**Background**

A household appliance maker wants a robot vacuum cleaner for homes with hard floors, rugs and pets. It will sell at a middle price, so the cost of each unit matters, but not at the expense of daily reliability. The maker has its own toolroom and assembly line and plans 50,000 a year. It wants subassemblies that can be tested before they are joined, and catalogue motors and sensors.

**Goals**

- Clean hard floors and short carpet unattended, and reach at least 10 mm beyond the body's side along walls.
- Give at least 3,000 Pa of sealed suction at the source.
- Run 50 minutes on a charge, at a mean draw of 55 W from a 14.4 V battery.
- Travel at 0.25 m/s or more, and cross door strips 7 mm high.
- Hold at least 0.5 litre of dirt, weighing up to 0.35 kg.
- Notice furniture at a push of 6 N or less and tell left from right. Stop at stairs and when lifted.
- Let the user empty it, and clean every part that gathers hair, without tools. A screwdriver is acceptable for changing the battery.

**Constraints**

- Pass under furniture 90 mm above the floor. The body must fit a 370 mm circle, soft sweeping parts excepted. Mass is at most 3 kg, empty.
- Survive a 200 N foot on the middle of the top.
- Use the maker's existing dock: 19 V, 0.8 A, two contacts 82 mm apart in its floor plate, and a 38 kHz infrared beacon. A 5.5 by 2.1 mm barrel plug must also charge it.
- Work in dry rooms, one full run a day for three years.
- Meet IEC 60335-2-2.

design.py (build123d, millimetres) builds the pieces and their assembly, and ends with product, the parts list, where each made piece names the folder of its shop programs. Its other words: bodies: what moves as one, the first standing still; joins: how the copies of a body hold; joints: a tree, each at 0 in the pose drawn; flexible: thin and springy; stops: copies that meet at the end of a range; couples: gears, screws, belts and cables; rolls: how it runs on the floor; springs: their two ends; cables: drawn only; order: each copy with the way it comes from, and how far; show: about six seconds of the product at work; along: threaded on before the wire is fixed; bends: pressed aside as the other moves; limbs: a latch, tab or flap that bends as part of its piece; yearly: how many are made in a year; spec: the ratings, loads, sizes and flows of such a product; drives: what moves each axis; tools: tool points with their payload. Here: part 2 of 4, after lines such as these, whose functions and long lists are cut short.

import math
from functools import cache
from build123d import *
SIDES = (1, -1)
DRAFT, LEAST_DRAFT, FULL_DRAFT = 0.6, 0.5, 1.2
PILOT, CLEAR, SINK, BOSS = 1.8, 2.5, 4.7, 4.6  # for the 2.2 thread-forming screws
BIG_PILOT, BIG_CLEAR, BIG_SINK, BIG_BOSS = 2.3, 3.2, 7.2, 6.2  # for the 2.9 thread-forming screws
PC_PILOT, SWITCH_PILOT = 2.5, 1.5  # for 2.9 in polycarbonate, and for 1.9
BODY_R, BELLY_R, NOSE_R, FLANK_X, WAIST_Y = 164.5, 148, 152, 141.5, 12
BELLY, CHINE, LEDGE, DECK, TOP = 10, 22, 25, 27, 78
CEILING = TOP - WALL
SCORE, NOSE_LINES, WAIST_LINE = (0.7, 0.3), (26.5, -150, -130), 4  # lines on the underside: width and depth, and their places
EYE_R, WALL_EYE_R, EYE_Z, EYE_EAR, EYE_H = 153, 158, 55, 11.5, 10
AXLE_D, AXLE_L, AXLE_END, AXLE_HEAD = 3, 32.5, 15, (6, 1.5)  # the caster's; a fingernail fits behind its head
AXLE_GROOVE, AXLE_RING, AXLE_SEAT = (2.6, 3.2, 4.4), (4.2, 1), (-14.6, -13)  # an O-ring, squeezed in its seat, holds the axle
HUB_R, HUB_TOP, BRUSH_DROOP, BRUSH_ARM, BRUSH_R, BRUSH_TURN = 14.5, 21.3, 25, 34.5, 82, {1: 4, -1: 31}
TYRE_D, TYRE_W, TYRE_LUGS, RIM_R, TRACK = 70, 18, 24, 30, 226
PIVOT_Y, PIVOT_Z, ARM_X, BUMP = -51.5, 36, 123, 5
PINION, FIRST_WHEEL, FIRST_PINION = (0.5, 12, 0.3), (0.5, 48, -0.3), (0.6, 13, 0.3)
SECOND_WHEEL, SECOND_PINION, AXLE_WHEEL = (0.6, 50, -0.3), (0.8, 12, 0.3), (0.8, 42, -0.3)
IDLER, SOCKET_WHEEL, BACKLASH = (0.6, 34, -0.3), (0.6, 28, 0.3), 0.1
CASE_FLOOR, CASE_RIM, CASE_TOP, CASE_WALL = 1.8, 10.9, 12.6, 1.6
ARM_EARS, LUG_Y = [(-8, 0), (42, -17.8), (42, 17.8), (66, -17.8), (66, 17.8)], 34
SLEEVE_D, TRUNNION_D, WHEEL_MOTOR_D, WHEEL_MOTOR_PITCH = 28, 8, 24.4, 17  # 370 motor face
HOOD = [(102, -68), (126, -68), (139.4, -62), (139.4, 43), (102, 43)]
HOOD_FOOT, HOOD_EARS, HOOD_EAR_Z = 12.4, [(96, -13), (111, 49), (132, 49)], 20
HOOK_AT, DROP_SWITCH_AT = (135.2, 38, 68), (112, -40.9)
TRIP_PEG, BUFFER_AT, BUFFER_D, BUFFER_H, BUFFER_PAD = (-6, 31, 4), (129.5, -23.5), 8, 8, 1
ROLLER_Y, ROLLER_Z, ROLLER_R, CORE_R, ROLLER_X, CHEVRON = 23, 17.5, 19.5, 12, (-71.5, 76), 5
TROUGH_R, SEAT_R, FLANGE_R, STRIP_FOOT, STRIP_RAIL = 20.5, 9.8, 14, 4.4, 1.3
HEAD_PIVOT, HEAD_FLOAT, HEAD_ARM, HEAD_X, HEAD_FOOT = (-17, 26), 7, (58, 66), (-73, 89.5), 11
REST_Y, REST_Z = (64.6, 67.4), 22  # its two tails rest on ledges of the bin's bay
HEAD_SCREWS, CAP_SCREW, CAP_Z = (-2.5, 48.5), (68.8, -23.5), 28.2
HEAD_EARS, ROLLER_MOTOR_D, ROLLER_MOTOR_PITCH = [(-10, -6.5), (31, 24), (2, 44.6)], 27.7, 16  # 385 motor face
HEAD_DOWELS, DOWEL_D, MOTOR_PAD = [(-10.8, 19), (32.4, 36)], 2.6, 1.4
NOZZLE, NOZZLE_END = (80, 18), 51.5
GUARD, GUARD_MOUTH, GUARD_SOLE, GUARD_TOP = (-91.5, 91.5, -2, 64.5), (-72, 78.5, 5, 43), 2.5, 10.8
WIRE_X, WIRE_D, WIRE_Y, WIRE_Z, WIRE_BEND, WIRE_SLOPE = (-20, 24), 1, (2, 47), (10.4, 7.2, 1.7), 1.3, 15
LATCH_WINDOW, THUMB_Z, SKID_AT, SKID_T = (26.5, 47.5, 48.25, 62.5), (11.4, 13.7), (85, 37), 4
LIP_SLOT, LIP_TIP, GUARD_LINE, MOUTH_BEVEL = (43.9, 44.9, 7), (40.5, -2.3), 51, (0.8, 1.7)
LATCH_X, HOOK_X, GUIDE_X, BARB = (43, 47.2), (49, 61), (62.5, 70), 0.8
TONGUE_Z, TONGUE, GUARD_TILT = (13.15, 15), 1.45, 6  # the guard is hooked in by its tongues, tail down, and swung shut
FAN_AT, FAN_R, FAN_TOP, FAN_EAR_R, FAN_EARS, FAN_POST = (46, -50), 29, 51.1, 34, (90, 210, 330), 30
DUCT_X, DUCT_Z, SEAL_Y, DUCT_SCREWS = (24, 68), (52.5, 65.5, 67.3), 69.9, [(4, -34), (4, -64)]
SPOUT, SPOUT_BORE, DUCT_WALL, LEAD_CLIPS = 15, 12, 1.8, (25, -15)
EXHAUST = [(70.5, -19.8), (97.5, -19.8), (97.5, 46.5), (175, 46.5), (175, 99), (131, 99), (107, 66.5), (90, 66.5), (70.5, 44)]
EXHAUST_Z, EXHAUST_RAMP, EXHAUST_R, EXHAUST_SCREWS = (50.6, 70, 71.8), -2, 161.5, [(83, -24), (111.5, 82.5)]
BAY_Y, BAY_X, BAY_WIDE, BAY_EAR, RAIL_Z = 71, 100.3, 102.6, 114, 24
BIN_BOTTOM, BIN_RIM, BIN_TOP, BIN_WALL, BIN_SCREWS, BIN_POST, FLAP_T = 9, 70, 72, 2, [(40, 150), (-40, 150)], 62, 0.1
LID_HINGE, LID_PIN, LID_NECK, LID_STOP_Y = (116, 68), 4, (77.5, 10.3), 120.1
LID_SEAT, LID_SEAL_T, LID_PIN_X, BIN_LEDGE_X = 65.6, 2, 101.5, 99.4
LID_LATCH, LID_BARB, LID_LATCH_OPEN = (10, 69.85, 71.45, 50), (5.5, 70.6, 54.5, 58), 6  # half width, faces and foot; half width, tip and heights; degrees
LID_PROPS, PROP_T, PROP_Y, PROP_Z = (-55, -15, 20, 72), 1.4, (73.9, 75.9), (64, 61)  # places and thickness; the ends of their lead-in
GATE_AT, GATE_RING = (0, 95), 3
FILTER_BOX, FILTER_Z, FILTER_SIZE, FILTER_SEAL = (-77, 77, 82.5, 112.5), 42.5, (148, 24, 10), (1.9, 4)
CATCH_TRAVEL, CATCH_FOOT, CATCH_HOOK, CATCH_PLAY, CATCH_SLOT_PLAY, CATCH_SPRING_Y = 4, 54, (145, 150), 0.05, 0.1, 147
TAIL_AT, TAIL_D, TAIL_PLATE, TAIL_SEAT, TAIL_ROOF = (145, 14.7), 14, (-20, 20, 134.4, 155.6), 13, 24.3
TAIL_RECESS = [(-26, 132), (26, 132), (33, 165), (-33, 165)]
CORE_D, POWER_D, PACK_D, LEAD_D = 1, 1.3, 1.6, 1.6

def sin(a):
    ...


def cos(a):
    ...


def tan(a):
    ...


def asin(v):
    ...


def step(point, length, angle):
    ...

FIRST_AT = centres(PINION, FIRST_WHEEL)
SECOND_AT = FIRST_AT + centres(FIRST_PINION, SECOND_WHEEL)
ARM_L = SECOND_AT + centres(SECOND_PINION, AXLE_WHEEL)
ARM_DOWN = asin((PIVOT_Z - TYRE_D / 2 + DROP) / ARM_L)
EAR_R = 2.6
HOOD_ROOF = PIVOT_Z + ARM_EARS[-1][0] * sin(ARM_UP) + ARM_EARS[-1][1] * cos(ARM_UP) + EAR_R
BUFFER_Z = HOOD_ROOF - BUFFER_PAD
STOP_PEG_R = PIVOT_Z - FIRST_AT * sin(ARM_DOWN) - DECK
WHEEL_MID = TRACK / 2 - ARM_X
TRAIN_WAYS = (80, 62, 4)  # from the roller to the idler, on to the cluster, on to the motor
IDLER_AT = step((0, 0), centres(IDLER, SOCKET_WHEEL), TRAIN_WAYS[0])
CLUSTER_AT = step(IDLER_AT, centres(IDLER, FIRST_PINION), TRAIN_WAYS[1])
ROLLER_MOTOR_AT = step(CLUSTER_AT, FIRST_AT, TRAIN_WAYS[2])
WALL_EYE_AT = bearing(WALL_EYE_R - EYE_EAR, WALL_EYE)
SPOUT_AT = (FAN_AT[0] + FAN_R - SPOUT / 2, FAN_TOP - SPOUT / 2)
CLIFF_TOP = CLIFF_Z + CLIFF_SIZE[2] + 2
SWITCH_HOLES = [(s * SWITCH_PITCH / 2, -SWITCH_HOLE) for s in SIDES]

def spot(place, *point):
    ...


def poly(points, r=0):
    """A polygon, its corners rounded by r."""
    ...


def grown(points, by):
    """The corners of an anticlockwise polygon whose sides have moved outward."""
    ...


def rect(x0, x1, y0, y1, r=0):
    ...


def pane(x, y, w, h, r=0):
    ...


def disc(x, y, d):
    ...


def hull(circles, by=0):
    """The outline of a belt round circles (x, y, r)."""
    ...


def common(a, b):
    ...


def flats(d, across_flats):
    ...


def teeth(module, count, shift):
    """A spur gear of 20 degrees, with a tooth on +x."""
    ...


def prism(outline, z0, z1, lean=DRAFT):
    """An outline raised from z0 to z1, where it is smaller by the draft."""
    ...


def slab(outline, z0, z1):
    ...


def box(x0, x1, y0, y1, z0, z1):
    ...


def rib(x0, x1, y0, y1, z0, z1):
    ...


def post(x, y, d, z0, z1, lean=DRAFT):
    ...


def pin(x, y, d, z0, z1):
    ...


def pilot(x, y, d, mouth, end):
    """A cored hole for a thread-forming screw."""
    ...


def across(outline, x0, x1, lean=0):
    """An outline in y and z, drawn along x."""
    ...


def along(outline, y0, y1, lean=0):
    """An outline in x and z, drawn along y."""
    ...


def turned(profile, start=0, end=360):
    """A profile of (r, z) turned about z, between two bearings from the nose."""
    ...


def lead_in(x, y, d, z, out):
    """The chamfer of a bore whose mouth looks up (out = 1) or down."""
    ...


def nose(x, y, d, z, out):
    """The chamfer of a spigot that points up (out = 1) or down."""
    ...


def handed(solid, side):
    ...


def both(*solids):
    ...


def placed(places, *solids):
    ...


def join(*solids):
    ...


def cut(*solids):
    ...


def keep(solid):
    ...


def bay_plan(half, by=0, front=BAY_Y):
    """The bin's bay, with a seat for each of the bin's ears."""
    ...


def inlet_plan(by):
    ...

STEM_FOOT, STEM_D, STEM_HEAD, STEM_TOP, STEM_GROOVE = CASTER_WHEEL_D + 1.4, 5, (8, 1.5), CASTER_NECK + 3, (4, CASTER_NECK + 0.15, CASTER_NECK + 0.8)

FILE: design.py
STEM_PROFILE = [(0, STEM_FOOT - STEM_HEAD[1]), (STEM_HEAD[0] / 2 - 0.9, STEM_FOOT - STEM_HEAD[1]), (STEM_HEAD[0] / 2, STEM_FOOT - 0.6), (STEM_HEAD[0] / 2, STEM_FOOT),
                (STEM_D / 2, STEM_FOOT), (STEM_D / 2, STEM_TOP - 0.5), (STEM_D / 2 - 0.5, STEM_TOP), (0, STEM_TOP)]


AXLE_PROFILE = [(0, -AXLE_HEAD[1]), (AXLE_HEAD[0] / 2 - 0.4, -AXLE_HEAD[1]), (AXLE_HEAD[0] / 2, -0.4), (AXLE_HEAD[0] / 2, 0), (AXLE_D / 2, 0), (AXLE_D / 2, AXLE_L - 0.4), (AXLE_D / 2 - 0.4, AXLE_L), (0, AXLE_L)]


def make_caster_axle():
    with BuildPart() as axle:
        join(turned(AXLE_PROFILE))
        cut(turned(rect(AXLE_GROOVE[0] / 2, AXLE_D, *AXLE_GROOVE[1:])))
    return axle.part


def make_caster_stem():
    with BuildPart() as stem:
        join(turned(STEM_PROFILE))
        cut(turned(rect(STEM_GROOVE[0] / 2, STEM_D, *STEM_GROOVE[1:])))
    return stem.part


# Side brushes
ARM_TOP = [(HUB_R + 0.5, HUB_TOP), (24, 12.4), (BRUSH_ARM, 6.4)]
ARM_END, TUFT_AT = (BRUSH_ARM - 0.1, 1.4), (BRUSH_ARM, 3.9)
TUFTS = [Rot(0, 0, a) * Pos(TUFT_AT[0], 0, TUFT_AT[1]) * Rot(0, 90 + BRUSH_DROOP, 0) for a in (0, 120, 240)]
TUFT_L, HUB_FOOT = (BRUSH_R - BRUSH_ARM) / cos(BRUSH_DROOP), 13
BRUSH_SHAFT, BRUSH_CORE, CORE_FLANGE = (6, 4.5, 13.6), (12.6, 8.6), (14.2, 16.6, 17.8)  # across, across flats and foot; across and across flats; across and heights
FINGER, FINGER_Z, FINGER_BARB = (1, 2.8), (14.9, 15.5, 20), 0.35  # thick and wide; tip, barb and root


def tuft_root():
    return pin(0, 0, 2.44, -8, 1.5)


def core_blank():
    d, low, high = CORE_FLANGE
    return prism(flats(*BRUSH_CORE), low, HUB_TOP) + prism(flats(*BRUSH_CORE), low, HUB_FOOT) + pin(0, 0, d, low, high)


def core_bore(foot):
    return slab(flats(BRUSH_SHAFT[0] + 0.1, BRUSH_SHAFT[1] + 0.1), foot, HUB_TOP)


def finger_room():
    return slab(flats(BRUSH_SHAFT[0] + 2 * FINGER[0] + 2.1, BRUSH_SHAFT[1] + 0.1), HUB_FOOT, FINGER_Z[2])


def make_brush_core():
    """The hub's rigid socket. Its flats take the torque, and two fingers click into the shaft's groove."""
    (thick, wide), (end, barb, root), r = FINGER, FINGER_Z, BRUSH_SHAFT[0] / 2
    finger = turned([(r + 0.05, end), (r + thick, end), (r + thick + 0.05, root), (r + 0.05, root), (r + 0.05, barb + 1.1), (r - FINGER_BARB, barb + 0.2), (r - FINGER_BARB, barb - 0.3)])
    with BuildPart() as core:
        join(core_blank())
        cut(core_bore(HUB_FOOT), finger_room(), lead_in(0, 0, 2 * r + 0.1, HUB_TOP, 1))
        join(finger & box(-2 * r, 2 * r, -wide / 2, wide / 2, 0, HUB_TOP))
    return core.part


def make_brush_hub():
    """Hard TPE, moulded over the core and the tufts."""
    cup = lambda t: turned([(0, HUB_FOOT + t), (7.4 - t / 3, HUB_FOOT + t), (11.4 - t * 0.8, 15.6 + t / 2), (HUB_R - t, HUB_TOP - 1), (HUB_R - t, HUB_TOP + t), (0, HUB_TOP + t)])
    side = poly([(6, HUB_TOP), *ARM_TOP, ARM_END, step(ARM_END, 11, 180 - BRUSH_DROOP), (12, 13.2), (6, 13.2)])
    arm = along(side, -4, 4) & prism(rect(0, 50, -2.4, 2.4), HUB_TOP, 0)
    with BuildPart() as hub:
        join(cup(0), *placed([Rot(0, 0, a) for a in (0, 120, 240)], arm))
        cut(cup(1.8))
        join(post(0, 0, CORE_FLANGE[0] + 2.4, HUB_FOOT + 1.2, HUB_TOP))
        cut(core_blank(), *placed(TUFTS, tuft_root()))
    return hub.part


def make_bristle_tuft():
    strand = lambda x, y, d, z: Wire.make_polygon([(*step((x, y), d / 2, a), z) for a in range(0, 360, 90)])
    with BuildPart() as tuft:
        join(tuft_root())
        for k in range(-5, 6):
            way = (-1) ** k
            join(Solid.make_loft([strand(way * 0.3, k * 0.07, 1.5, 1), strand(way * (0.55 - abs(k) * 0.04), k * 0.9, 1.9, TUFT_L - k * k % 3)], ruled=True))
    return tuft.part


# Gears. z runs outward from the inner face of their case
# Their teeth and pins get a PAO grease that is safe on ABS, acetal and nylon, before the case is shut
LOW_PLANE, HIGH_PLANE, END_PLAY = (2.4, 6.4), (7.1, 10.3), 0.2
GEAR_PIN, RUNNING, SLIDING = 2, 0.12, 0.04  # a pin, and the play in its gear and in its two blind seats
BUSH, BUSH_Z, BALL_Z, SHAFT_END = (5, 8, 4), 9.4, -3.5, -14.2


def tip(gear):
    module, count, shift = gear
    return module * (count / 2 + 1 + shift)


def web(gear, hub, z0, z1):
    """The rooms on both sides of a wheel's web."""
    rim = tip(gear) - 2.25 * gear[0] - 1.4
    return [turned(rect(hub, rim, a, b)) for a, b in ((z0 - 1, (z0 + z1) / 2 - 0.9), ((z0 + z1) / 2 + 0.9, z1 + 1))]


def gear_bore(foot, top):
    return [pin(0, 0, GEAR_PIN + RUNNING, foot, top), lead_in(0, 0, GEAR_PIN + RUNNING, foot, -1), lead_in(0, 0, GEAR_PIN + RUNNING, top, 1)]


def pin_hole(x, y, mouth, end):
    return [pin(x, y, GEAR_PIN + SLIDING, mouth, end), lead_in(x, y, GEAR_PIN + SLIDING, mouth, math.copysign(1, mouth - end))]


def make_first_gear():
    foot, top = CASE_FLOOR + END_PLAY, CASE_RIM - END_PLAY
    with BuildPart() as gear:
        join(slab(teeth(*FIRST_WHEEL), *LOW_PLANE))
        cut(*web(FIRST_WHEEL, 5, *LOW_PLANE))
        join(slab(teeth(*FIRST_PINION), LOW_PLANE[1], top), pin(0, 0, 5, foot, LOW_PLANE[0]))
        cut(*gear_bore(foot, top))
    return gear.part


def make_second_gear():
    foot, top = CASE_FLOOR + END_PLAY, CASE_RIM - END_PLAY
    with BuildPart() as gear:
        join(slab(teeth(*SECOND_WHEEL), *HIGH_PLANE))
        cut(*web(SECOND_WHEEL, 6.2, *HIGH_PLANE))
        join(slab(teeth(*SECOND_PINION), foot, HIGH_PLANE[0]), pin(0, 0, 5, HIGH_PLANE[1], top))
        cut(*gear_bore(foot, top))
    return gear.part


def make_axle_gear():
    with BuildPart() as gear:
        join(slab(teeth(*AXLE_WHEEL), *LOW_PLANE))
        cut(*web(AXLE_WHEEL, 5, *LOW_PLANE))
        # shoulder and seat for a 688 bearing, two flats for the hub, and a journal for the bush
        join(pin(0, 0, 10, BALL_Z + 5, LOW_PLANE[0]), post(0, 0, 8.06, BALL_Z + 5, BALL_Z - 1.5, 0.8), prism(flats(7.8, 5.95), BALL_Z - 1.5, SHAFT_END, 1),
             pin(0, 0, 7.6, LOW_PLANE[1], BUSH_Z - END_PLAY), post(0, 0, BUSH[0] - 0.1, BUSH_Z - END_PLAY, BUSH_Z + BUSH[2] - 0.3, 0.8))
        cut(pilot(0, 0, BIG_PILOT, SHAFT_END, 1.5), post(0, 0, 2.3, BUSH_Z + BUSH[2], 3.2), nose(0, 0, 7.5, SHAFT_END, -1), nose(0, 0, BUSH[0] - 0.15, BUSH_Z + BUSH[2] - 0.3, 1))
    return gear.part


def make_idler_gear():
    with BuildPart() as gear:
        join(slab(teeth(*IDLER), *HIGH_PLANE))
        cut(*web(IDLER, 5.6, *HIGH_PLANE))
        join(pin(0, 0, 5, HIGH_PLANE[1], CASE_RIM - END_PLAY))
        cut(*gear_bore(HIGH_PLANE[0], CASE_RIM - END_PLAY))
    return gear.part


SOCKET_BUSH, SQUARE = (10, 13, 6), 5


def make_socket_gear():
    with BuildPart() as gear:
        join(slab(teeth(*SOCKET_WHEEL), *HIGH_PLANE), post(0, 0, SOCKET_BUSH[0] - 0.14, HIGH_PLANE[0], -0.6, LEAST_DRAFT), pin(0, 0, 12, HIGH_PLANE[0] - 0.9, HIGH_PLANE[0]),
             pin(0, 0, 7.6, HIGH_PLANE[1], CASE_RIM - END_PLAY), post(0, 0, BUSH[0] - 0.1, CASE_RIM - END_PLAY, CASE_RIM + BUSH[2] - 0.3, LEAST_DRAFT))
        cut(prism(pane(0, 0, SQUARE + 0.1, SQUARE + 0.1, 0.3), -0.6, 8, LEAST_DRAFT), pin(0, 0, 2.3, 9.4, 16), lead_in(0, 0, SQUARE + 0.6, -0.6, -1),
            nose(0, 0, SOCKET_BUSH[0] - 0.2, -0.6, -1), nose(0, 0, BUSH[0] - 0.1, CASE_RIM + BUSH[2] - 0.3, 1))
    return gear.part


def make_pinion(bore):
    with BuildPart() as pinion:
        join(slab(teeth(*PINION), CASE_FLOOR + END_PLAY, LOW_PLANE[1] + 0.3))
        cut(pin(0, 0, bore, 0, 10))
    return pinion.part


# Wheel arms: x runs from the pivot to the axle
ARM_ROOM = [(-4.5, 0, 1.2), (0, -WHEEL_MOTOR_PITCH / 2, 3.9), (0, WHEEL_MOTOR_PITCH / 2, 3.9), *((s, 0, tip(g) + 0.6) for s, g in ((FIRST_AT, FIRST_WHEEL), (SECOND_AT, SECOND_WHEEL), (ARM_L, AXLE_WHEEL)))]
ARM_PINS, ARM_PIN_Z, SLEEVE_SHOULDER = (FIRST_AT, SECOND_AT), -3.2, -20.5


def case_body(room, ears):
    """An open gear case with screw ears."""
    with BuildPart() as case:
        join(prism(hull(room, CASE_WALL), 0, CASE_RIM, FULL_DRAFT))
        cut(prism(hull(room), CASE_RIM, CASE_FLOOR, FULL_DRAFT))
        join(*(post(x, y, 2 * EAR_R, 0, CASE_RIM, FULL_DRAFT) for x, y in ears))
        cut(*(pilot(x, y, PILOT, CASE_RIM, 2.5) for x, y in ears))
    return case.part


def case_lid(room, ears):
    with BuildPart() as lid:
        join(slab(hull(room, CASE_WALL - 0.15), CASE_RIM, CASE_TOP), *(pin(x, y, 2 * EAR_R, CASE_RIM, CASE_TOP) for x, y in ears))
        cut(*(pin(x, y, CLEAR, CASE_RIM, CASE_TOP) for x, y in ears))
    return lid.part


def make_arm_case():
    with BuildPart() as case:
        join(case_body(ARM_ROOM, ARM_EARS))
        # the sleeve round the motor is the inner pivot
        join(post(0, 0, SLEEVE_D + 2.3, CASE_FLOOR, SLEEVE_SHOULDER, 1), post(0, 0, SLEEVE_D, SLEEVE_SHOULDER, SLEEVE_SHOULDER - 4, 1))
        join(post(ARM_L, 0, 20, 0, BALL_Z - 1.5, FULL_DRAFT), *(post(s, 0, 5, 0, ARM_PIN_Z - 1.1, FULL_DRAFT) for s in ARM_PINS))
        cut(post(0, 0, WHEEL_MOTOR_D + 0.2, 0, -30, -LEAST_DRAFT), pin(0, 0, 2 * tip(PINION) + 0.3, 0, CASE_FLOOR), *(pin(0, s * WHEEL_MOTOR_PITCH / 2, 3.3, 0, CASE_FLOOR) for s in SIDES))
        cut(post(ARM_L, 0, 15.94, BALL_Z - 0.05, CASE_FLOOR, -LEAST_DRAFT), *(post(ARM_L, 0, 13.6, BALL_Z - 0.7, z, -5) for z in (BALL_Z, BALL_Z - 2)))
        cut(*(hole for s in ARM_PINS for hole in pin_hole(s, 0, CASE_FLOOR, ARM_PIN_Z)))
        cut(lead_in(ARM_L, 0, 16, CASE_FLOOR, 1), lead_in(0, 0, WHEEL_MOTOR_D + 0.6, SLEEVE_SHOULDER - 4, -1))
    return case.part


def make_arm_lid(side):
    bush_top = BUSH_Z + BUSH[2]
    with BuildPart() as lid:
        join(case_lid(ARM_ROOM, ARM_EARS))
        # outer pivot, stop peg, spring lug with the peg that trips the drop switch, and bush seat
        join(post(0, 0, 10.8, CASE_TOP, 15.9), pin(0, 0, TRUNNION_D, 15.9, 18.6), post(FIRST_AT, 0, 2 * STOP_PEG_R + 0.06, CASE_TOP, 18.4, LEAST_DRAFT),
             slab(hull([(-1, 9, 4), (8, 9, 4), (0, LUG_Y, 3.7), (*TRIP_PEG[:2], 2.3)]), CASE_RIM, CASE_TOP + 0.9), pin(ARM_L, 0, BUSH[1] + 2.8, BUSH_Z, CASE_RIM), pin(ARM_L, 0, BUSH[1] + 3.4, CASE_TOP, bush_top + 1.1),
             pin(SECOND_AT, 0, 5, CASE_TOP, 14.2), post(*TRIP_PEG, CASE_RIM, 4.5))
        cut(post(0, 0, 5, CASE_RIM, 17.2), pin(0, LUG_Y, 3, 0, 20), post(ARM_L, 0, BUSH[1] + 0.01, BUSH_Z, bush_top, LEAST_DRAFT), post(FIRST_AT, 0, 3, 18.4, 14.6),
            *(hole for s in ARM_PINS for hole in pin_hole(s, 0, CASE_RIM, 13.1)), lead_in(ARM_L, 0, BUSH[1], BUSH_Z, -1), nose(0, 0, TRUNNION_D, 18.6, 1))
    return lid.part if side > 0 else lid.part.mirror(Plane.XZ)


HUB_HALF, HUB_SINK = TYRE_W / 2 - 0.8, 2.1


def hub_blank():
    return post(0, 0, 2 * RIM_R, WHEEL_MID + HUB_HALF, WHEEL_MID - HUB_HALF, LEAST_DRAFT)


def make_wheel_hub():
    face, mouth = WHEEL_MID - HUB_HALF, WHEEL_MID + HUB_HALF
    with BuildPart() as hub:
        join(hub_blank())
        cut(post(0, 0, 2 * (RIM_R - 2), mouth, face + 2, 1))
        join(post(0, 0, 12.4, face + 1, BALL_Z - 2.5, FULL_DRAFT), pin(0, 0, 10.4, BALL_Z - 2.5, BALL_Z), *placed([Rot(0, 0, a) for a in range(0, 360, 60)], prism(rect(5.5, RIM_R - 1.5, -0.8, 0.8), face + 1, face + 9, FULL_DRAFT)))
        cut(prism(flats(7.95, 6.1), BALL_Z - 1.5, SHAFT_END, 1), pin(0, 0, 8.15, BALL_Z - 1.7, BALL_Z), pin(0, 0, 6.4, face, face + HUB_SINK), pin(0, 0, BIG_CLEAR, face, SHAFT_END),
            lead_in(0, 0, 8.15, BALL_Z, 1))
    return hub.part


def make_tyre():
    half, pitch = TYRE_W / 2, 360 / TYRE_LUGS
    with BuildPart() as tyre:
        for s in SIDES:
            lug = poly([(v, WHEEL_MID + s * z) for v, z in ((-3.4, half), (3.4, half), (3.4, 5.2), (2.8, 4), (2.8, 1.2), (0, -0.9), (-2.8, 1.2), (-2.8, 4), (-3.4, 5.2))])
            join(*placed([Rot(0, 0, (k + s / 4) * pitch) for k in range(TYRE_LUGS)], across(lug, RIM_R + 1, TYRE_D / 2 + 1)))
        keep(turned([(RIM_R, WHEEL_MID - half), *((TYRE_D / 2 - d, WHEEL_MID + z) for d, z in ((1, -half), (0, 1.6 - half), (0, half - 1.6), (1, half))), (RIM_R, WHEEL_MID + half)]))
        join(turned(rect(RIM_R - 1, TYRE_D / 2 - 2, WHEEL_MID - half, WHEEL_MID + half)))
        cut(hub_blank(), pin(0, 0, 2 * RIM_R - 2, WHEEL_MID - half, WHEEL_MID + half))
    return tyre.part


def hood_body(by):
    """The inside of a wheel housing, grown by so much."""
    tall = rect(HOOD[0][0] - by, 123.4 + by, -27 - by, 35 + by)
    return [prism(poly(grown(HOOD, by)), HOOD_FOOT - 1, HOOD_ROOF + by, LEAST_DRAFT), prism(tall, HOOD_FOOT - 1, CEILING - 0.4 + (by == 0), LEAST_DRAFT)]


def hood_notches():
    """Open toward the floor: the two pivot bearings, the way of the stop peg, and room for the chassis."""
    arch = lambda d, x0, x1: across(hull([(PIVOT_Y, PIVOT_Z, d / 2 + 0.15), (PIVOT_Y, 0, d / 2 + 0.5)]), x0, x1)
    return [arch(SLEEVE_D, 99, 103.5), arch(TRUNNION_D, 138, 143), rib(138, 143, PIVOT_Y + 9.6, PIVOT_Y + 19.4, 10, PIVOT_Z + 5.5),
            rib(138, 144, -75, 50, 10, DECK + 0.2), rib(98, 144, -75, -61, 10, DECK + 0.2)]


def ear_plan(x, y, by=0):
    return rect(x - 3.2 - by, 101, y - 3.5 - by, y + 3.5 + by, 1) if y < 0 else rect(x - 3.5 - by, x + 3.5 + by, 44, y + 3.2 + by, 1)


def hook_window():
    x, y, z = HOOK_AT
    return rib(x - 1.6, x + 1.6, y + 1, y + 4, HOOD_ROOF - 1, z + 1)


def eye_bracket(by=0):
    """On the right housing, under the wall sensor."""
    x, y = WALL_EYE_AT
    return hull([(-x, y, BOSS / 2 + 0.1), (HOOD[3][0] + 2.6, y, BOSS / 2 - 0.7)], by)


def under_ears():
    return [prism(ear_plan(x, y, 0.5), HOOD_FOOT - 1, HOOD_EAR_Z) for x, y in HOOD_EARS]


DROP_SWITCH = Pos(*DROP_SWITCH_AT, HOOD_ROOF + 2) * Rot(0, 0, 180)
TRIP_Y = PIVOT_Y + TRIP_PEG[0] * cos(ARM_DOWN) + TRIP_PEG[1] * sin(ARM_DOWN)  # the peg presses the lever in the last 6 mm of the wheel's drop
TRIPPED = DROP_SWITCH_AT[1] - TRIP_Y - TRIP_PEG[2] / 2 + 0.6  # the pressed lever's rise; it springs against the peg


def make_wheel_housing(side):
    roof, (x, y, z) = HOOD_ROOF + 2, HOOK_AT
    switch = [spot(DROP_SWITCH, *hole)[:2] for hole in SWITCH_HOLES]
    with BuildPart() as hood:
        join(*hood_body(2), *(slab(ear_plan(u, v), HOOD_EAR_Z, HOOD_EAR_Z + 2) for u, v in HOOD_EARS))
        cut(*hood_body(0))
        cut(box(90, 150, -80, 60, 0, HOOD_FOOT), *hood_notches())
        join(*(post(u, v, BOSS, HOOD_ROOF + 1, roof - 8) for u, v in switch), rib(x - 1.5, x + 1.5, y - 3, y + 2.8, HOOD_ROOF + 1, z + 3))
        # a pad brings the buffer down onto the arm at running height
        join(post(*BUFFER_AT, BUFFER_D + 1, HOOD_ROOF + 1, BUFFER_Z))
        # a fence keeps the sensors' leads off the spring's lug
        join(rib(x + 3.4, x + 4.8, PIVOT_Y - 8.5, PIVOT_Y + 21.5, HOOD_ROOF + 1, z + 3))
        if side < 0:
            join(prism(eye_bracket(), CLIFF_TOP + 2, EYE_Z - EYE_H))
            cut(pilot(-WALL_EYE_AT[0], WALL_EYE_AT[1], PILOT, EYE_Z - EYE_H, CLIFF_TOP + 2))
        cut(hook_window(), *(slab(slot, HOOD_ROOF - 1, roof + 1) for slot in (rect(x - 2, x + 2, PIVOT_Y - 11.4, PIVOT_Y + 19, 1), rect(x - 8.5, x, TRIP_Y - 3, TRIP_Y + 3, 1))))
        cut(*(pin(u, v, BIG_CLEAR, HOOD_EAR_Z, HOOD_EAR_Z + 2) for u, v in HOOD_EARS), *(pilot(u, v, SWITCH_PILOT, roof, roof - 9) for u, v in switch))
    return handed(hood.part, side)


# Roller head
def trough(by, foot=HEAD_FOOT):
    """The section of the roller's trough, so far outside its inner face."""
    half, waist = TROUGH_R + by, HEAD_PIVOT[1]
    above, below = (half, half - 0.16) if by == 2 else (half - 0.16, half)
    corners = [(ROLLER_Y - above, waist), (ROLLER_Y - below, HEAD_FOOT - 1), (ROLLER_Y + below, HEAD_FOOT - 1), (ROLLER_Y + above, waist)]
    vault = Edge.make_three_point_arc(corners[-1], (ROLLER_Y, ROLLER_Z + half + 0.3), corners[0])
    return common(Face(Wire([vault, *Wire.make_polygon(corners, close=False).edges()])), rect(-50, 100, foot, 100))


def trough_body(by, foot=HEAD_FOOT):
    return across(trough(by, foot), HEAD_X[0] - (by < 2), 100) & rib(-100, HEAD_X[1] - 2 + by + 0.3, -20, 70, HEAD_FOOT - 1, TOP)


def nozzle_bore():
    return along(inlet_plan(-1.8), NOZZLE_END, ROLLER_Y + 12, LEAST_DRAFT)


KEEPER_Y, TROUGH_FRONT = LATCH_WINDOW[2] + 0.4, ROLLER_Y - TROUGH_R - 1.85  # the edges that the guard's latches and tongues pass
NOZZLE_BEAD = [(-1, NOZZLE_END - 2), (0.5, NOZZLE_END - 2), (0.5, NOZZLE_END - 1.5), (-0.2, NOZZLE_END), (-1, NOZZLE_END)]
NOZZLE_SEAT = Pos(0, SEAL_Y, HEAD_PIVOT[1]) * Plane.XZ.location
HEAD_PAD = (38, 54, ROLLER_Y - 1, ROLLER_Y + 1)
HEAD_PAD_TOP = HEAD_PIVOT[1] + (DUCT_Z[0] - HEAD_PIVOT[1] - (HEAD_PAD[3] - 0.1 - HEAD_PIVOT[0]) * sin(HEAD_FLOAT)) / cos(HEAD_FLOAT)


def head_pilots():
    return [across(disc(y, HEAD_PIVOT[1], PILOT + 0.06), HEAD_X[0], HEAD_X[0] + 8.5, DRAFT) for y in HEAD_SCREWS]


def tongue_windows(more=0):
    return both(along(rect(HOOK_X[0] - 0.4, HOOK_X[1] + 0.4, TONGUE_Z[0] - 0.15, TONGUE_Z[1] + 0.5), TROUGH_FRONT - 1 - more, TROUGH_FRONT + 2.5))


def make_roller_housing():
    y, z = HEAD_PIVOT
    with BuildPart() as housing:
        join(trough_body(2), along(inlet_plan(0.1), ROLLER_Y + 14, NOZZLE_END, LEAST_DRAFT), round_nozzle(NOZZLE_BEAD).moved(NOZZLE_SEAT), rib(*HEAD_PAD, ROLLER_Z + 21, HEAD_PAD_TOP))
        join(*both(box(HEAD_ARM[0], HEAD_ARM[1] - 0.1, y - 2.5, REST_Y[1], z - 2, z + 2), across(disc(y, z, 4), HEAD_ARM[1] - 1, HEAD_ARM[1] + 4.5)))
        join(*(across(hull([(v, z, 2.4), (v + math.copysign(3, ROLLER_Y - v), z, 2.4)]), HEAD_X[0], HEAD_X[0] + 9.6) for v in HEAD_SCREWS))
        keeper = poly([(KEEPER_Y, z), (KEEPER_Y, z - 0.6), (KEEPER_Y + 1.2, z - 3), (KEEPER_Y + 2.6, z - 3), (KEEPER_Y + 2.6, z)])
        join(*both(across(keeper, LATCH_X[0] - 0.6, LATCH_X[1] + 1), box(LATCH_X[1] + 1, LATCH_X[1] + 3.4, KEEPER_Y - 4.5, KEEPER_Y + 2.6, z - 3, z)))
        cut(trough_body(0, HEAD_FOOT - 1), nozzle_bore(), *head_pilots(), *tongue_windows())
    return housing.part


# The roller's gear case: x runs forward from the roller's axis, y up
HEAD_ROOM = [(0, 0, tip(SOCKET_WHEEL) + 0.6), (*IDLER_AT, tip(IDLER) + 0.6), (*CLUSTER_AT, tip(FIRST_WHEEL) + 0.6), (*ROLLER_MOTOR_AT, 6), *((ROLLER_MOTOR_AT[0], ROLLER_MOTOR_AT[1] + s * ROLLER_MOTOR_PITCH / 2, 3.4) for s in SIDES)]
HEAD_FIXINGS = [(ROLLER_Y - y, HEAD_PIVOT[1] - ROLLER_Z) for y in HEAD_SCREWS]
HEAD_PINS, HEAD_PIN_Z, DOWEL_TOP = (IDLER_AT, CLUSTER_AT), -0.7, CASE_RIM + 7


def make_roller_gear_case():
    """The gears are laid in as it lies flat. Two dowels catch the lid before the gears' pins reach it."""
    mx, my = ROLLER_MOTOR_AT
    with BuildPart() as case:
        join(case_body(HEAD_ROOM, HEAD_EARS), slab(trough(2).moved(Pos(-ROLLER_Y, -ROLLER_Z)), 0, CASE_FLOOR), slab(hull([(x, y, 3) for x, y in HEAD_FIXINGS]), 0, CASE_FLOOR),
             pin(mx, my, ROLLER_MOTOR_D, 0, CASE_FLOOR))
        join(post(0, 0, SOCKET_BUSH[1] + 3, 1, SOCKET_BUSH[2]), post(*step(IDLER_AT, 3.6, TRAIN_WAYS[1] + 180), 3, 1, HIGH_PLANE[0] - END_PLAY))
        join(slab(hull([(mx, my + s * ROLLER_MOTOR_PITCH / 2, 3.2) for s in SIDES] + [(mx, my, 8), (*CLUSTER_AT, 2.6)]), -MOTOR_PAD, 0), pin(*IDLER_AT, 4.6, -MOTOR_PAD, 0))
        join(*(solid for x, y in HEAD_DOWELS for solid in (post(x, y, 2 * EAR_R - 0.6, 0, CASE_RIM, FULL_DRAFT), post(x, y, DOWEL_D, CASE_RIM, DOWEL_TOP, FULL_DRAFT))))
        cut(post(0, 0, SOCKET_BUSH[1] + 0.03, SOCKET_BUSH[2], -1, LEAST_DRAFT), pin(mx, my, 10.2, -MOTOR_PAD, CASE_FLOOR), *(pin(mx, my + s * ROLLER_MOTOR_PITCH / 2, 2.8, -MOTOR_PAD, CASE_FLOOR) for s in SIDES),
            *(hole for x, y in HEAD_PINS for hole in pin_hole(x, y, CASE_FLOOR, HEAD_PIN_Z)), lead_in(0, 0, SOCKET_BUSH[1], SOCKET_BUSH[2], 1),
            *(pin(x, y, CLEAR, 0, CASE_FLOOR) for x, y in HEAD_FIXINGS), *(nose(x, y, DOWEL_D - 0.3, DOWEL_TOP, 1) for x, y in HEAD_DOWELS))
    return case.part

def make_roller_gear_lid():
    with BuildPart() as lid:
        join(case_lid(HEAD_ROOM, HEAD_EARS), post(0, 0, BUSH[1] + 3.2, CASE_TOP, CASE_RIM + BUSH[2] + 1.2), *(post(x, y, 5, CASE_TOP, HEAD_PIN_Z + 17.3) for x, y in HEAD_PINS),
             *(pin(x, y, 2 * EAR_R + 0.4, CASE_RIM, CASE_TOP) for x, y in HEAD_DOWELS))
        cut(post(0, 0, BUSH[1] + 0.01, CASE_RIM, CASE_RIM + BUSH[2], LEAST_DRAFT), lead_in(0, 0, BUSH[1], CASE_RIM, -1), *(hole for x, y in HEAD_PINS for hole in pin_hole(x, y, CASE_RIM, HEAD_PIN_Z + 16.2)))
        cut(*(hole for x, y in HEAD_DOWELS for hole in (pin(x, y, DOWEL_D + 0.1, CASE_RIM, CASE_TOP), lead_in(x, y, DOWEL_D + 0.1, CASE_RIM, -1))))
    return lid.part


def make_pivot_cap():
    reach = HEAD_PIVOT[0] - CAP_SCREW[1] + 4
    with BuildPart() as cap:
        with BuildSketch():
            with Locations((0, reach / 2 - 1.4)):
                RectangleRounded(5, reach + 2.8, 1.5)
            Circle(CLEAR / 2, mode=Mode.SUBTRACT)
        extrude(amount=2)
    return cap.part


# The roller: its own x is its axis
ROLLER_MID, ROLLER_BORE = sum(ROLLER_X) / 2, 16


def core_bores():
    """A seat for a 625 bearing, and the hollow behind it."""
    x0, x1 = ROLLER_X
    return [across(disc(0, 0, ROLLER_BORE + 0.02), x1, x1 - 5, LEAST_DRAFT), across(disc(0, 0, ROLLER_BORE - 0.8), x1 - 5, x0 + 2.6, LEAST_DRAFT), lead_in(0, 0, ROLLER_BORE, x1, 1).moved(Plane.YZ.location)]


def chevron(width, z0, z1, inset=1.7):
    x0, x1 = ROLLER_X[0] + inset, ROLLER_X[1] - inset
    line = [(x0, -CHEVRON), (ROLLER_MID, CHEVRON), (x1, -CHEVRON)]
    return slab(poly([(x, y - width / 2) for x, y in line] + [(x, y + width / 2) for x, y in line[::-1]]), z0, z1)


def tube(inner, outer, x0=-100, x1=100):
    return across((disc(0, 0, 2 * outer) - disc(0, 0, 2 * inner)).faces()[0], x0, x1)


def strip_foot():
    return chevron(STRIP_FOOT, 0, 30) & tube(SEAT_R, CORE_R)


def core_ends():
    flanges = [turned([(0, x), (FLANGE_R, x), (FLANGE_R, x + s * 1.4), (0, x + s * 2.3)]).moved(Plane.YZ.location) for x, s in zip(ROLLER_X, SIDES)]
    return [*flanges, across(pane(0, 0, SQUARE - 0.1, SQUARE - 0.1, 0.5), ROLLER_X[0], ROLLER_X[0] - 5.3, LEAST_DRAFT)]


def make_roller_core():
    """Four channels, closed at their ends, place the blades and the bristle strips and take their drag."""
    rails = chevron(STRIP_FOOT + 2 * STRIP_RAIL, 0, 30, 0.7) & tube(SEAT_R - 0.5, CORE_R)
    with BuildPart() as core:
        join(across(disc(0, 0, 2 * SEAT_R), *ROLLER_X), *core_ends())
        for turn, play in ((0, 0), (90, 0.05), (180, 0), (270, 0.05)):
            join((rails - chevron(STRIP_FOOT + 2 * play, 0, 30)).moved(Rot(turn, 0, 0)))
        cut(*core_bores())
    return core.part


def make_roller_blade():
    """A second shot, moulded into its channel of the core."""
    with BuildPart() as blade:
        join(chevron(1.6, 0, 30) & tube(SEAT_R + 0.5, ROLLER_R - 0.5), strip_foot())
        cut(*(tube(FLANGE_R, 30, x - 1.5, x + 1.5) for x in WIRE_X))
    return blade.part


def make_bristle_strip():
    half = (ROLLER_X[1] - ROLLER_X[0]) / 2 - 1.7
    places = [ROLLER_MID + 3.6 * (k + 0.5) for k in range(-20, 20)]
    with BuildPart() as strip:
        join(strip_foot())
        join(*(prism(pane(x, 0, 2.9, 3.3), ROLLER_R - 0.1, CORE_R - 0.6, 4).moved(Rot(-asin(CHEVRON * (1 - 2 * abs(x - ROLLER_MID) / half) / CORE_R), 0, 0))
               for x in places if min(abs(x - w) for w in WIRE_X) > 2.6))
    return strip.part


def make_roller_cap():
    """It fills the trough's section, and carries the bearing's inner ring. z points at the roller."""
    with BuildPart() as cap:
        join(prism(trough(-0.25).moved(Pos(-ROLLER_Y, -ROLLER_Z)), 0, -5, LEAST_DRAFT), pin(0, 0, 8, 0, 1), post(0, 0, 5.04, 1, 6, LEAST_DRAFT))
        cut(prism(trough(-1.85, HEAD_FOOT + 1.6).moved(Pos(-ROLLER_Y, -ROLLER_Z)), -5, -1.8, LEAST_DRAFT), pin(0, 0, 2, -2, 4.5), nose(0, 0, 4.95, 6, 1))
    return cap.part


def guard_sole(t):
    front, rear = GUARD[2] - 1, GUARD[3] + 1
    return across(poly([(front, 9.2 + t), (GUARD_MOUTH[2], 8.1 + t), (12, 4.5 + t), (20, GUARD_SOLE + t), (50, GUARD_SOLE + t), (rear, GUARD_SOLE + 0.8 + t), (rear, 30), (front, 30)]), -100, 100)


BARB_Z = HEAD_PIVOT[1] + 0.15


def latch():
    """A leaf with a square barb. Its thumb tab, pressed up until the leaf meets the trough, swings the barb off its keeper."""
    y, z, root = LATCH_WINDOW[2], BARB_Z, GUARD_SOLE + 1
    leaf = poly([(y - 1.35, root), (y + 0.4, root), (y + 0.4, z), (KEEPER_Y + BARB, z), (KEEPER_Y + BARB - 0.02, z + 0.4), (y - 0.3, z + 2.6), (y - 1.1, z + 2.6)])
    plan = poly([(28, root), (LATCH_X[1], root), (LATCH_X[1] - 0.2, z + 3), (LATCH_X[0], z + 3), (LATCH_X[0] - 0.15, THUMB_Z[1]), (28.1, THUMB_Z[1])])
    return [across(leaf, 20, 60) & along(plan, 40, 60), slab(rect(28.1, LATCH_X[0] - 1.3, y - 0.8, LATCH_WINDOW[3] - 1.5, 0.5), *THUMB_Z)]


def front_hook():
    """A stiff, square tongue that lies in a window of the trough's front wall."""
    (low, high), back, end = TONGUE_Z, TROUGH_FRONT - 0.2, TROUGH_FRONT + TONGUE
    hook = poly([(GUARD[2] + 0.3, GUARD_TOP), (back, GUARD_TOP), (back, low), (end, low), (end, high - 0.7), (end - 0.7, high), (GUARD[2] + 0.4, high)])
    return across(hook, 40, 70) & rib(*HOOK_X, -10, 10, GUARD_TOP, high + 1)


def guard_guides():
    """A lug behind the trough keeps the tongues in, and a post under the head's tail stops the guard's."""
    foot, back = GUARD_SOLE + 1, ROLLER_Y + TROUGH_R
    lug = poly([(back + v, z) for v, z in ((2.05, foot), (3.7, foot), (3.6, 13.4), (2.8, 13.4), (2.1, 12.3))])
    return [across(lug, 0, 100) & rib(*GUIDE_X, -10, 60, foot, 14), rib(GUIDE_X[0], GUIDE_X[0] + 2, GUARD[3] - 9.5, GUARD[3] - 2.6, foot + 0.6, HEAD_PIVOT[1] - 2.15)]


def guard_scores():
    """Fine lines across the sole and behind the ends of the mouth."""
    (width, deep), (x0, x1, _, rear) = SCORE, GUARD
    lines = [box(x0 - 1, x1 + 1, GUARD_LINE - width / 2, GUARD_LINE + width / 2, 0, GUARD_TOP), *(box(x - width / 2, x + width / 2, GUARD_LINE, rear + 0.5, 0, GUARD_TOP) for x in GUARD_MOUTH[:2])]
    return [line - guard_sole(deep) for line in lines]


def lip_slot():
    y0, y1, top = LIP_SLOT
    return prism(rect(GUARD_MOUTH[0] - 0.2, GUARD_MOUTH[1] + 0.2, y0 - 0.06, y1 + 0.06), GUARD_SOLE - 1, top, LEAST_DRAFT)


def guard_mouth():
    return prism(rect(*GUARD_MOUTH), 0, GUARD_TOP + 1, LEAST_DRAFT)


def mouth_bevel(more=0):
    """Room for the bristles at the front of the mouth."""
    (x0, x1, y, _), (wide, deep) = GUARD_MOUTH, MOUTH_BEVEL
    return across(poly([(y - wide, GUARD_TOP), (y + 0.1, GUARD_TOP - deep), (y + 1 + more, GUARD_TOP - deep), (y + 1 + more, GUARD_TOP)]), x0 + 0.1, x1 - 0.1)


def latch_windows():
    _, x, y, _ = LATCH_WINDOW
    return both(prism(rect(*LATCH_WINDOW, 1), 0, THUMB_Z[0], LEAST_DRAFT), prism(rect(LATCH_X[0] - 1, x, y, y + 5), 0, BARB_Z, LEAST_DRAFT))


def make_roller_guard():
    x0, x1, _, y1 = GUARD
    with BuildPart() as guard:
        join(prism(rect(*GUARD, 2), GUARD_TOP, 0) & guard_sole(0))
        cut(prism(rect(x0 + 1.6, x1 - 1.6, GUARD_MOUTH[2], y1 - 1.6, 1), GUARD_TOP, 0) & guard_sole(1.8))
        # inner ribs, and a post behind the roller's cap
        inner = [rib(x0 + 1, x1 - 1, GUARD_MOUTH[3], LIP_SLOT[1] + 1, 0, GUARD_TOP), rib(79.5, 81, 12, 34, 0, GUARD_TOP), rib(82.2, 84.2, ROLLER_Y - 5, ROLLER_Y + 5, 0, ROLLER_Z - 2),
                 *(post(x, WIRE_Y[1], 3.6, 0, GUARD_TOP) for x in WIRE_X)]
        join(*(solid & guard_sole(0.9) for solid in inner), *both(*latch(), front_hook(), *guard_guides()))
        cut(guard_mouth(), mouth_bevel(), *latch_windows(), lip_slot(), *guard_scores())
        cut(*(pin(x, y, WIRE_D + 0.06, 0, GUARD_TOP) for x in WIRE_X for y in WIRE_Y), *(lead_in(x, WIRE_Y[1], WIRE_D + 0.06, GUARD_SOLE, -1) for x in WIRE_X))
    return guard.part


def wire_corners():
    (y0, y1), (top, knee, low) = WIRE_Y, WIRE_Z
    return [(y0, top), (y0, knee), (y0 + (knee - low) / tan(WIRE_SLOPE), low), (y1, low), (y1, GUARD_SOLE + 3.5)]


WIRE_BENDS = (WIRE_BEND, 30, WIRE_BEND)


def make_guard_wire():
    corners = [Vector(0, y, z) for y, z in wire_corners()]
    edges, start = [], corners[0]
    for a, b, c, r in zip(corners, corners[1:], corners[2:], WIRE_BENDS):
        u, v = (a - b).normalized(), (c - b).normalized()
        reach = r / tan(u.get_angle(v) / 2)
        edges += [Edge.make_line(start, b + u * reach), Edge.make_tangent_arc(b + u * reach, -u, start := b + v * reach)]
    with BuildPart() as wire:
        sweep(disc(0, WIRE_Y[0], WIRE_D).moved(Pos(0, 0, WIRE_Z[0])), Wire([*edges, Edge.make_line(start, corners[-1])]))
    return wire.part


def die_cut(outline, thickness, *holes):
    with BuildPart() as part:
        join(slab(outline, 0, thickness))
        for hole in holes:
            cut(slab(hole, 0, thickness))
    return part.part


# The lip's tongue is bonded in a slot of the guard; its blade slopes forward, down to the floor
LIP_FRONT = [(LIP_SLOT[0], LIP_SLOT[2]), (LIP_SLOT[0], GUARD_SOLE - 0.3), (LIP_TIP[0] - 0.5, LIP_TIP[1] + 0.5)]
LIP_BACK = [LIP_TIP, (LIP_SLOT[1], GUARD_SOLE - 0.7), LIP_SLOT[1:]]


def make_scraper_lip():
    with BuildPart() as lip:
        join(across(poly(LIP_FRONT + LIP_BACK), *GUARD_MOUTH[:2]))
        cut(*(box(x - 1, x + 1, 35, 50, LIP_TIP[1] - 1, GUARD_SOLE + 0.2) for x in WIRE_X))
    return lip.part


def make_skid():
    return die_cut(pane(0, 0, 8, 12, 1), SKID_T)


def round_nozzle(profile):
    """A profile of (distance outside the nozzle, y) swept round the nozzle. Its z runs forward from the seal's seat."""
    r, half = NOZZLE[1] / 2, (NOZZLE[0] - NOZZLE[1]) / 2
    face = poly([(r + by, SEAL_Y - y) for by, y in profile])
    side, end = across(face, -half, half), turned(face, 0, 180).moved(Pos(half, 0))
    return Part() + placed([Rot(0, 0, 0), Rot(0, 0, 180)], side, end)


# The bellows: a cuff that hooks behind the nozzle's bead and is bonded there, folds 22 long in a span of 15 to 18.5, and a bead and a flange that grip the wall
SLEEVE_Y, FLANGE_Y, FOLD_END, FOLD_WALL = NOZZLE_END - 5, SEAL_Y + 0.8, BAY_Y - 4.8, 0.8
FOLDS = [((-2.05, 0.85)[k % 2], NOZZLE_END + 2.6 + k * 2.5) for k in range(5)]
DUCT_BORE = [(-0.25, SLEEVE_Y), (-0.25, NOZZLE_END - 2.1), (0.35, NOZZLE_END - 2.1), (0.35, NOZZLE_END + 0.3), *FOLDS, (-0.3, FOLD_END), (-0.3, FLANGE_Y)]
DUCT_SKIN = [(2.4, FLANGE_Y), (2.4, SEAL_Y), (1.8, SEAL_Y), (1.8, BAY_Y - 3.05), (2.3, BAY_Y - 3.05), (2.2, BAY_Y - 3.6), (0.5, FOLD_END),
             *((by + FOLD_WALL, y) for by, y in FOLDS[::-1]), (1.3, NOZZLE_END + 0.3), (1.3, SLEEVE_Y)]


def make_soft_duct():
    with BuildPart() as duct:
        join(round_nozzle(DUCT_BORE + DUCT_SKIN))
    return duct.part


def make_duct_collar():
    """Pressed into the bellows from the bin's bay, it squeezes them in the wall and holds their long sides against the suction."""
    front, rear = FOLD_END + 0.4, FLANGE_Y + 0.9
    with BuildPart() as collar:
        join(round_nozzle([(-1.7, front), (-0.6, front), (-0.1, front + 0.8), (-0.05, FLANGE_Y), (2.2, FLANGE_Y), (2.2, rear), (-1.8, rear)]))
    return collar.part


# Fan duct
def duct_plan(by, end=SEAL_Y):
    x0, x1 = DUCT_X
    r = (x1 - x0) / 2 + by
    nose = Edge.make_three_point_arc((x0 - by, FAN_AT[1]), (FAN_AT[0], FAN_AT[1] - r), (x1 + by, FAN_AT[1]))
    return Face(Wire([nose, *Wire.make_polygon([(x1 + by, FAN_AT[1]), (x1 + by, end), (x0 - by, end), (x0 - by, FAN_AT[1])], close=False).edges()]))


def make_fan_duct():
    floor, rim, _ = DUCT_Z
    with BuildPart() as duct:
        join(prism(duct_plan(0), rim, floor))
        cut(prism(duct_plan(-1.8, SEAL_Y + 2), rim, floor + 1.8), pin(*FAN_AT, 26, floor, rim))
    return duct.part


def make_fan_duct_lid():
    _, rim, top = DUCT_Z
    with BuildPart() as lid:
        join(slab(duct_plan(0), rim, top), *(slab(hull([(x, y, 3.6), (DUCT_X[0] + 8, (y + FAN_AT[1]) / 2, 5)]), rim, top) for x, y in DUCT_SCREWS))
        join(slab(duct_plan(-1.95, SEAL_Y - 4), rim - 1, rim) - slab(duct_plan(-3.1), rim - 1, rim))
        # clips for the power switch's leads
        join(*(prism(pane(FAN_AT[0] + s * (CORE_D + 0.8), y, 1.4, 5), top, CEILING - 0.5) for s in SIDES for y in LEAD_CLIPS))
        cut(*(pin(x, y, CLEAR, rim, top) for x, y in DUCT_SCREWS))
    return lid.part


# Exhaust duct: from the fan's spout up over the roller head, and behind the left wheel to the vents
SPOUT_FOOT, SPOUT_SIDE = SPOUT_AT[1] - SPOUT / 2 - 1.5, SPOUT_AT[0] - SPOUT / 2 - 1.8


def exhaust_plan(by, r=EXHAUST_R):
    return common(poly(grown(EXHAUST, by)), disc(0, 0, 2 * r))


def exhaust_body(t):
    """The duct's outside, t inside its face."""
    floor, rim, _ = EXHAUST_Z
    knee = EXHAUST_RAMP - 0.4 * t
    side = poly([(-30, SPOUT_FOOT + t), (knee, SPOUT_FOOT + t), (knee + floor - SPOUT_FOOT, floor + t), (120, floor + t), (120, rim), (-30, rim)])
    return prism(exhaust_plan(-t, EXHAUST_R + 2 * t), rim, SPOUT_FOOT) & across(side, 0, 200)


def exhaust_bore():
    return along(pane(*SPOUT_AT, SPOUT_BORE + 1.4, SPOUT_BORE + 1.4, 1), EXHAUST[0][1] - 1, EXHAUST_RAMP - 2.4, LEAST_DRAFT)


def exhaust_nose():
    return prism(rect(SPOUT_SIDE, EXHAUST[0][0] + DUCT_WALL, EXHAUST[0][1] + 0.15, EXHAUST_RAMP - 0.5), DUCT_Z[0] - 0.4, SPOUT_FOOT)


def make_exhaust_duct():
    with BuildPart() as duct:
        join(exhaust_body(0), exhaust_nose())
        cut(exhaust_body(DUCT_WALL), exhaust_bore())
    return duct.part


def make_exhaust_lid():
    _, rim, top = EXHAUST_Z
    with BuildPart() as lid:
        join(slab(exhaust_plan(0), rim, top), *(slab(hull([(x, y, 3.2), (*step((x, y), 8, way), 4)]), rim, top) for (x, y), way in zip(EXHAUST_SCREWS, (90, -36))))
        join(slab(exhaust_plan(-DUCT_WALL - 0.15, EXHAUST_R - 1), rim - 1, rim) - slab(exhaust_plan(-DUCT_WALL - 1.3, EXHAUST_R), rim - 1, rim))
        cut(*(pin(x, y, CLEAR, rim, top) for x, y in EXHAUST_SCREWS))
    return lid.part


def make_exhaust_lining():
    """Open-cell foam under the lid, which muffles the fan."""
    return die_cut(poly([(111, 51), (147, 51), (140, 72), (130, 88), (111, 63)], 2), GASKET_T)


def make_spout_gasket():
    return die_cut(pane(*SPOUT_AT, SPOUT + 2.4, SPOUT + 2.4, 1), 2, pane(*SPOUT_AT, SPOUT_BORE + 0.4, SPOUT_BORE + 0.4, 1))


# The bin's seals are of soft open-cell foam, about 8 kPa when a third squeezed. Those of its inlet and outlet press on thin walls, and are of semi-closed EPDM foam of 3 kPa
GASKET_T = 3


def make_outlet_gasket():
    """It covers the duct's end and the gaps round it, on the chassis and on the bin."""
    return die_cut(rect(DUCT_X[0] - 4, DUCT_X[1] + 4, DUCT_Z[0] - 4, DUCT_Z[2] + 4, 2), GASKET_T, rect(DUCT_X[0] + 2, DUCT_X[1] - 2, DUCT_Z[0] + 2, DUCT_Z[1], 1))


def make_inlet_gasket():
    ring = lambda by: pane(0, HEAD_PIVOT[1], NOZZLE[0] + 2 * by, NOZZLE[1] + 2 * by, NOZZLE[1] / 2 + by - 0.2)
    return die_cut(ring(5.5), GASKET_T, ring(2.45))


def make_hinge_seal():
    return die_cut(pane(0, 0, 2 * LID_NECK[0] + 0.4, GASKET_T), GASKET_T)


def make_lid_seal(side):
    """Under the lid's front edge and one side, from the air outlet to the hinge."""
    outer, inner, front, rear = side * LID_HALF, side * (BIN_LEDGE_X - 0.6), LID_FRONT, LID_HINGE[0] - LID_NECK[1]
    start = DUCT_X[side > 0] + side * 0.1
    return die_cut(poly([(start, front), (outer, front), (outer, rear), (inner, rear), (inner, PROP_Y[0]), (start, PROP_Y[0])][::side], 0.5), LID_SEAL_T)


def make_fan_gasket():
    return die_cut(disc(0, 0, 38), 2, disc(0, 0, 28))


def make_battery_pad():
    return die_cut(pane(0, 0, 60, 28, 3), 2)


# Bin
BIN_FRONT = BAY_Y + 1
LID_HALF, LID_FRONT = BAY_WIDE - 1.35, BIN_FRONT - 0.3


def bin_round(t):
    return turned([(0, BIN_BOTTOM + t), (BELLY_R - t / 3, BIN_BOTTOM + t), (BODY_R - 0.5 - t, CHINE - 1 + t / 2), (BODY_R - t, BIN_RIM + t), (0, BIN_RIM + t)], 90, 270)


def bin_plan(half, t):
    return bay_plan(half - 0.1, -0.3, BIN_FRONT - 0.3) if t == 0 else rect(0.4 + t - half, half - 0.4 - t, BIN_FRONT + t, 200)


def bin_skin(t):
    """The bin's outside, t inside its face. Above the rails it is wider."""
    low, side = BIN_BOTTOM + t, BAY_X - t
    with BuildPart() as body:
        join(prism(bin_plan(BAY_X, t), RAIL_Z + t, 0, LEAST_DRAFT), prism(bin_plan(BAY_WIDE, t), RAIL_Z + t, TOP, -LEAST_DRAFT))
        keep(bin_round(t))
        cut(*both(along(poly([(side - 6, low), (side - 6, 0), (side, 0), (side, low + 3)]), 60, 122)))
        cut(prism(poly(grown(TAIL_RECESS, t), 3 + t), BIN_BOTTOM - 1, TAIL_SEAT + t))
        x0, x1, y0, y1 = TAIL_PLATE
        join(prism(rect(x0 + t - 0.3, x1 - t + 0.3, y0, y1 - t + 0.3, 3), CHINE, TAIL_SEAT + t))
    return body.part


def tail_pocket(by):
    y, z = TAIL_AT
    return [prism(pane(0, y, 12.7 + 2 * by, TAIL_D + 2 + 2 * by, 1 + by), BIN_BOTTOM - 1, TAIL_ROOF - 1.8 + by), prism(pane(0, y, 19.6 + 2 * by, 3.35 + 2 * by), BIN_BOTTOM - 1, z + 1.65 + by)]


def pin_seat(mouth):
    return across(hull([(*LID_HINGE, LID_PIN / 2 + 0.15), (LID_HINGE[0], mouth, LID_PIN / 2 + 0.25)]), LID_NECK[0], LID_PIN_X + 0.25)


def bin_notches():
    """For the lid's pins, its outlet and the catch."""
    return [*both(pin_seat(BIN_TOP)), prism(rect(DUCT_X[0] - 0.2, DUCT_X[1] + 0.2, BAY_Y, BAY_Y + 5), DUCT_Z[0], TOP, -DRAFT),
            prism(rect(-13, 13, 160, 170), CATCH_FOOT - CATCH_TRAVEL, TOP, -DRAFT)]


def bin_inlet(more=0):
    return along(inlet_plan(-2.5).moved(Pos(0, 0.5)), BIN_FRONT - 1 - more, BIN_FRONT + BIN_WALL + 0.5)


def bin_bores():
    return [post(x, y, BIG_SINK, BIN_BOTTOM - 1, BIN_POST - 2, LEAST_DRAFT) for x, y in BIN_SCREWS]


def lid_barb():
    half, end, low, high = LID_BARB
    return across(poly([(end, low), (BIN_FRONT + 0.5, low), (BIN_FRONT + 0.5, high + 1), (end, low + 0.6)]), -half, half)


def make_bin():
    y, z = LID_HINGE
    with BuildPart() as inside:  # the catch's shaft, the tail roller's pocket, two posts and the spring's pin
        join(prism(rect(-18.6, 18.6, 138.4, 170), BIN_RIM, BIN_BOTTOM, -LEAST_DRAFT))
        cut(prism(rect(-17, 17, 140, 171), BIN_RIM, BIN_BOTTOM, LEAST_DRAFT))
        join(*tail_pocket(1.8), *(post(u, v, BIG_SINK + 3.4, BIN_BOTTOM, BIN_POST, LEAST_DRAFT) for u, v in BIN_SCREWS), post(0, CATCH_SPRING_Y, 4.2, TAIL_ROOF - 1, 48))
        # thicker side walls carry the lid's seal and pins
        join(*both(prism(rect(BIN_LEDGE_X, BAY_WIDE, BIN_FRONT, LID_STOP_Y - 0.6), BIN_RIM, RAIL_Z, -LEAST_DRAFT)))
        keep(bin_skin(BIN_WALL / 2))
    with BuildPart() as body:
        join(bin_skin(0))
        cut(bin_skin(BIN_WALL))
        join(inside.part, lid_barb())
        cut(turned(rect(GATE_RING, GATE_RING + SCORE[0], 0, BIN_BOTTOM + SCORE[1])).moved(Pos(*GATE_AT)))
        cut(*tail_pocket(0), *bin_bores(), *(pin(u, v, BIG_CLEAR, BIN_POST - 3, BIN_POST) for u, v in BIN_SCREWS), bin_inlet())
        # a rebate for the lid and its seal, and room for the top's knuckles
        cut(box(-LID_HALF - 0.25, LID_HALF + 0.25, BAY_Y, KNUCKLE_Y, LID_SEAT, BIN_RIM), box(-KNUCKLE_X[1] - 0.2, KNUCKLE_X[1] + 0.2, KNUCKLE_Y, KNUCKLE_Y + 2.3, z - 1, BIN_RIM), *bin_notches())
    return body.part


KNUCKLE_X, KNUCKLE_Y = (LID_NECK[0] + 0.3, BAY_WIDE - 2.3), LID_HINGE[0] - LID_NECK[1] + 0.2


def make_bin_top():
    z = LID_HINGE[1]
    rim = common(bay_plan(BAY_WIDE, 0, BIN_FRONT), disc(0, 0, 2 * BODY_R))
    with BuildPart() as top:
        join(slab(common(rim, rect(-200, 200, LID_STOP_Y, 200)), BIN_RIM, BIN_TOP) & slab(rect(-BAY_WIDE + 0.1, BAY_WIDE - 0.1, 0, 200), 0, TOP))
        # knuckles over the lid's pins, a lip for its seal, and two bosses
        front = poly([(KNUCKLE_Y, z - 1), (KNUCKLE_Y + 1.9, z - 1), (KNUCKLE_Y + 2, BIN_TOP), (KNUCKLE_Y + 0.9, BIN_TOP), (KNUCKLE_Y, z + 1)])
        join(*both(box(KNUCKLE_X[0], BAY_WIDE - 0.1, KNUCKLE_Y + 0.9, LID_STOP_Y + 1, BIN_RIM, BIN_TOP), across(front, *KNUCKLE_X),
                   rib(KNUCKLE_X[0], KNUCKLE_X[0] + 2, KNUCKLE_Y + 1, LID_STOP_Y + 1, BIN_RIM, z - 1)))
        cut(*both(pin_seat(z - 4)))
        join(rib(-99.8, 99.8, LID_STOP_Y, LID_STOP_Y + 1.5, BIN_RIM + 1, z - 2), *(post(u, v, BIG_BOSS, BIN_RIM + 1, BIN_POST) for u, v in BIN_SCREWS))
        cut(*(pilot(u, v, PC_PILOT, BIN_POST, BIN_RIM + 0.6) for u, v in BIN_SCREWS), box(-6.3, 6.3, CATCH_HOOK[0] - CATCH_SLOT_PLAY, CATCH_HOOK[1] + CATCH_SLOT_PLAY, BIN_RIM, BIN_TOP), slab(rect(-13, 13, 155, 170, 2), BIN_RIM, BIN_TOP))
    return top.part


def outlet_bore():
    return along(rect(DUCT_X[0] + 2, DUCT_X[1] - 2, DUCT_Z[0] + 2, LID_HINGE[1] - 1.6, 1), BAY_Y, FILTER_BOX[2] + 2.5, LEAST_DRAFT)
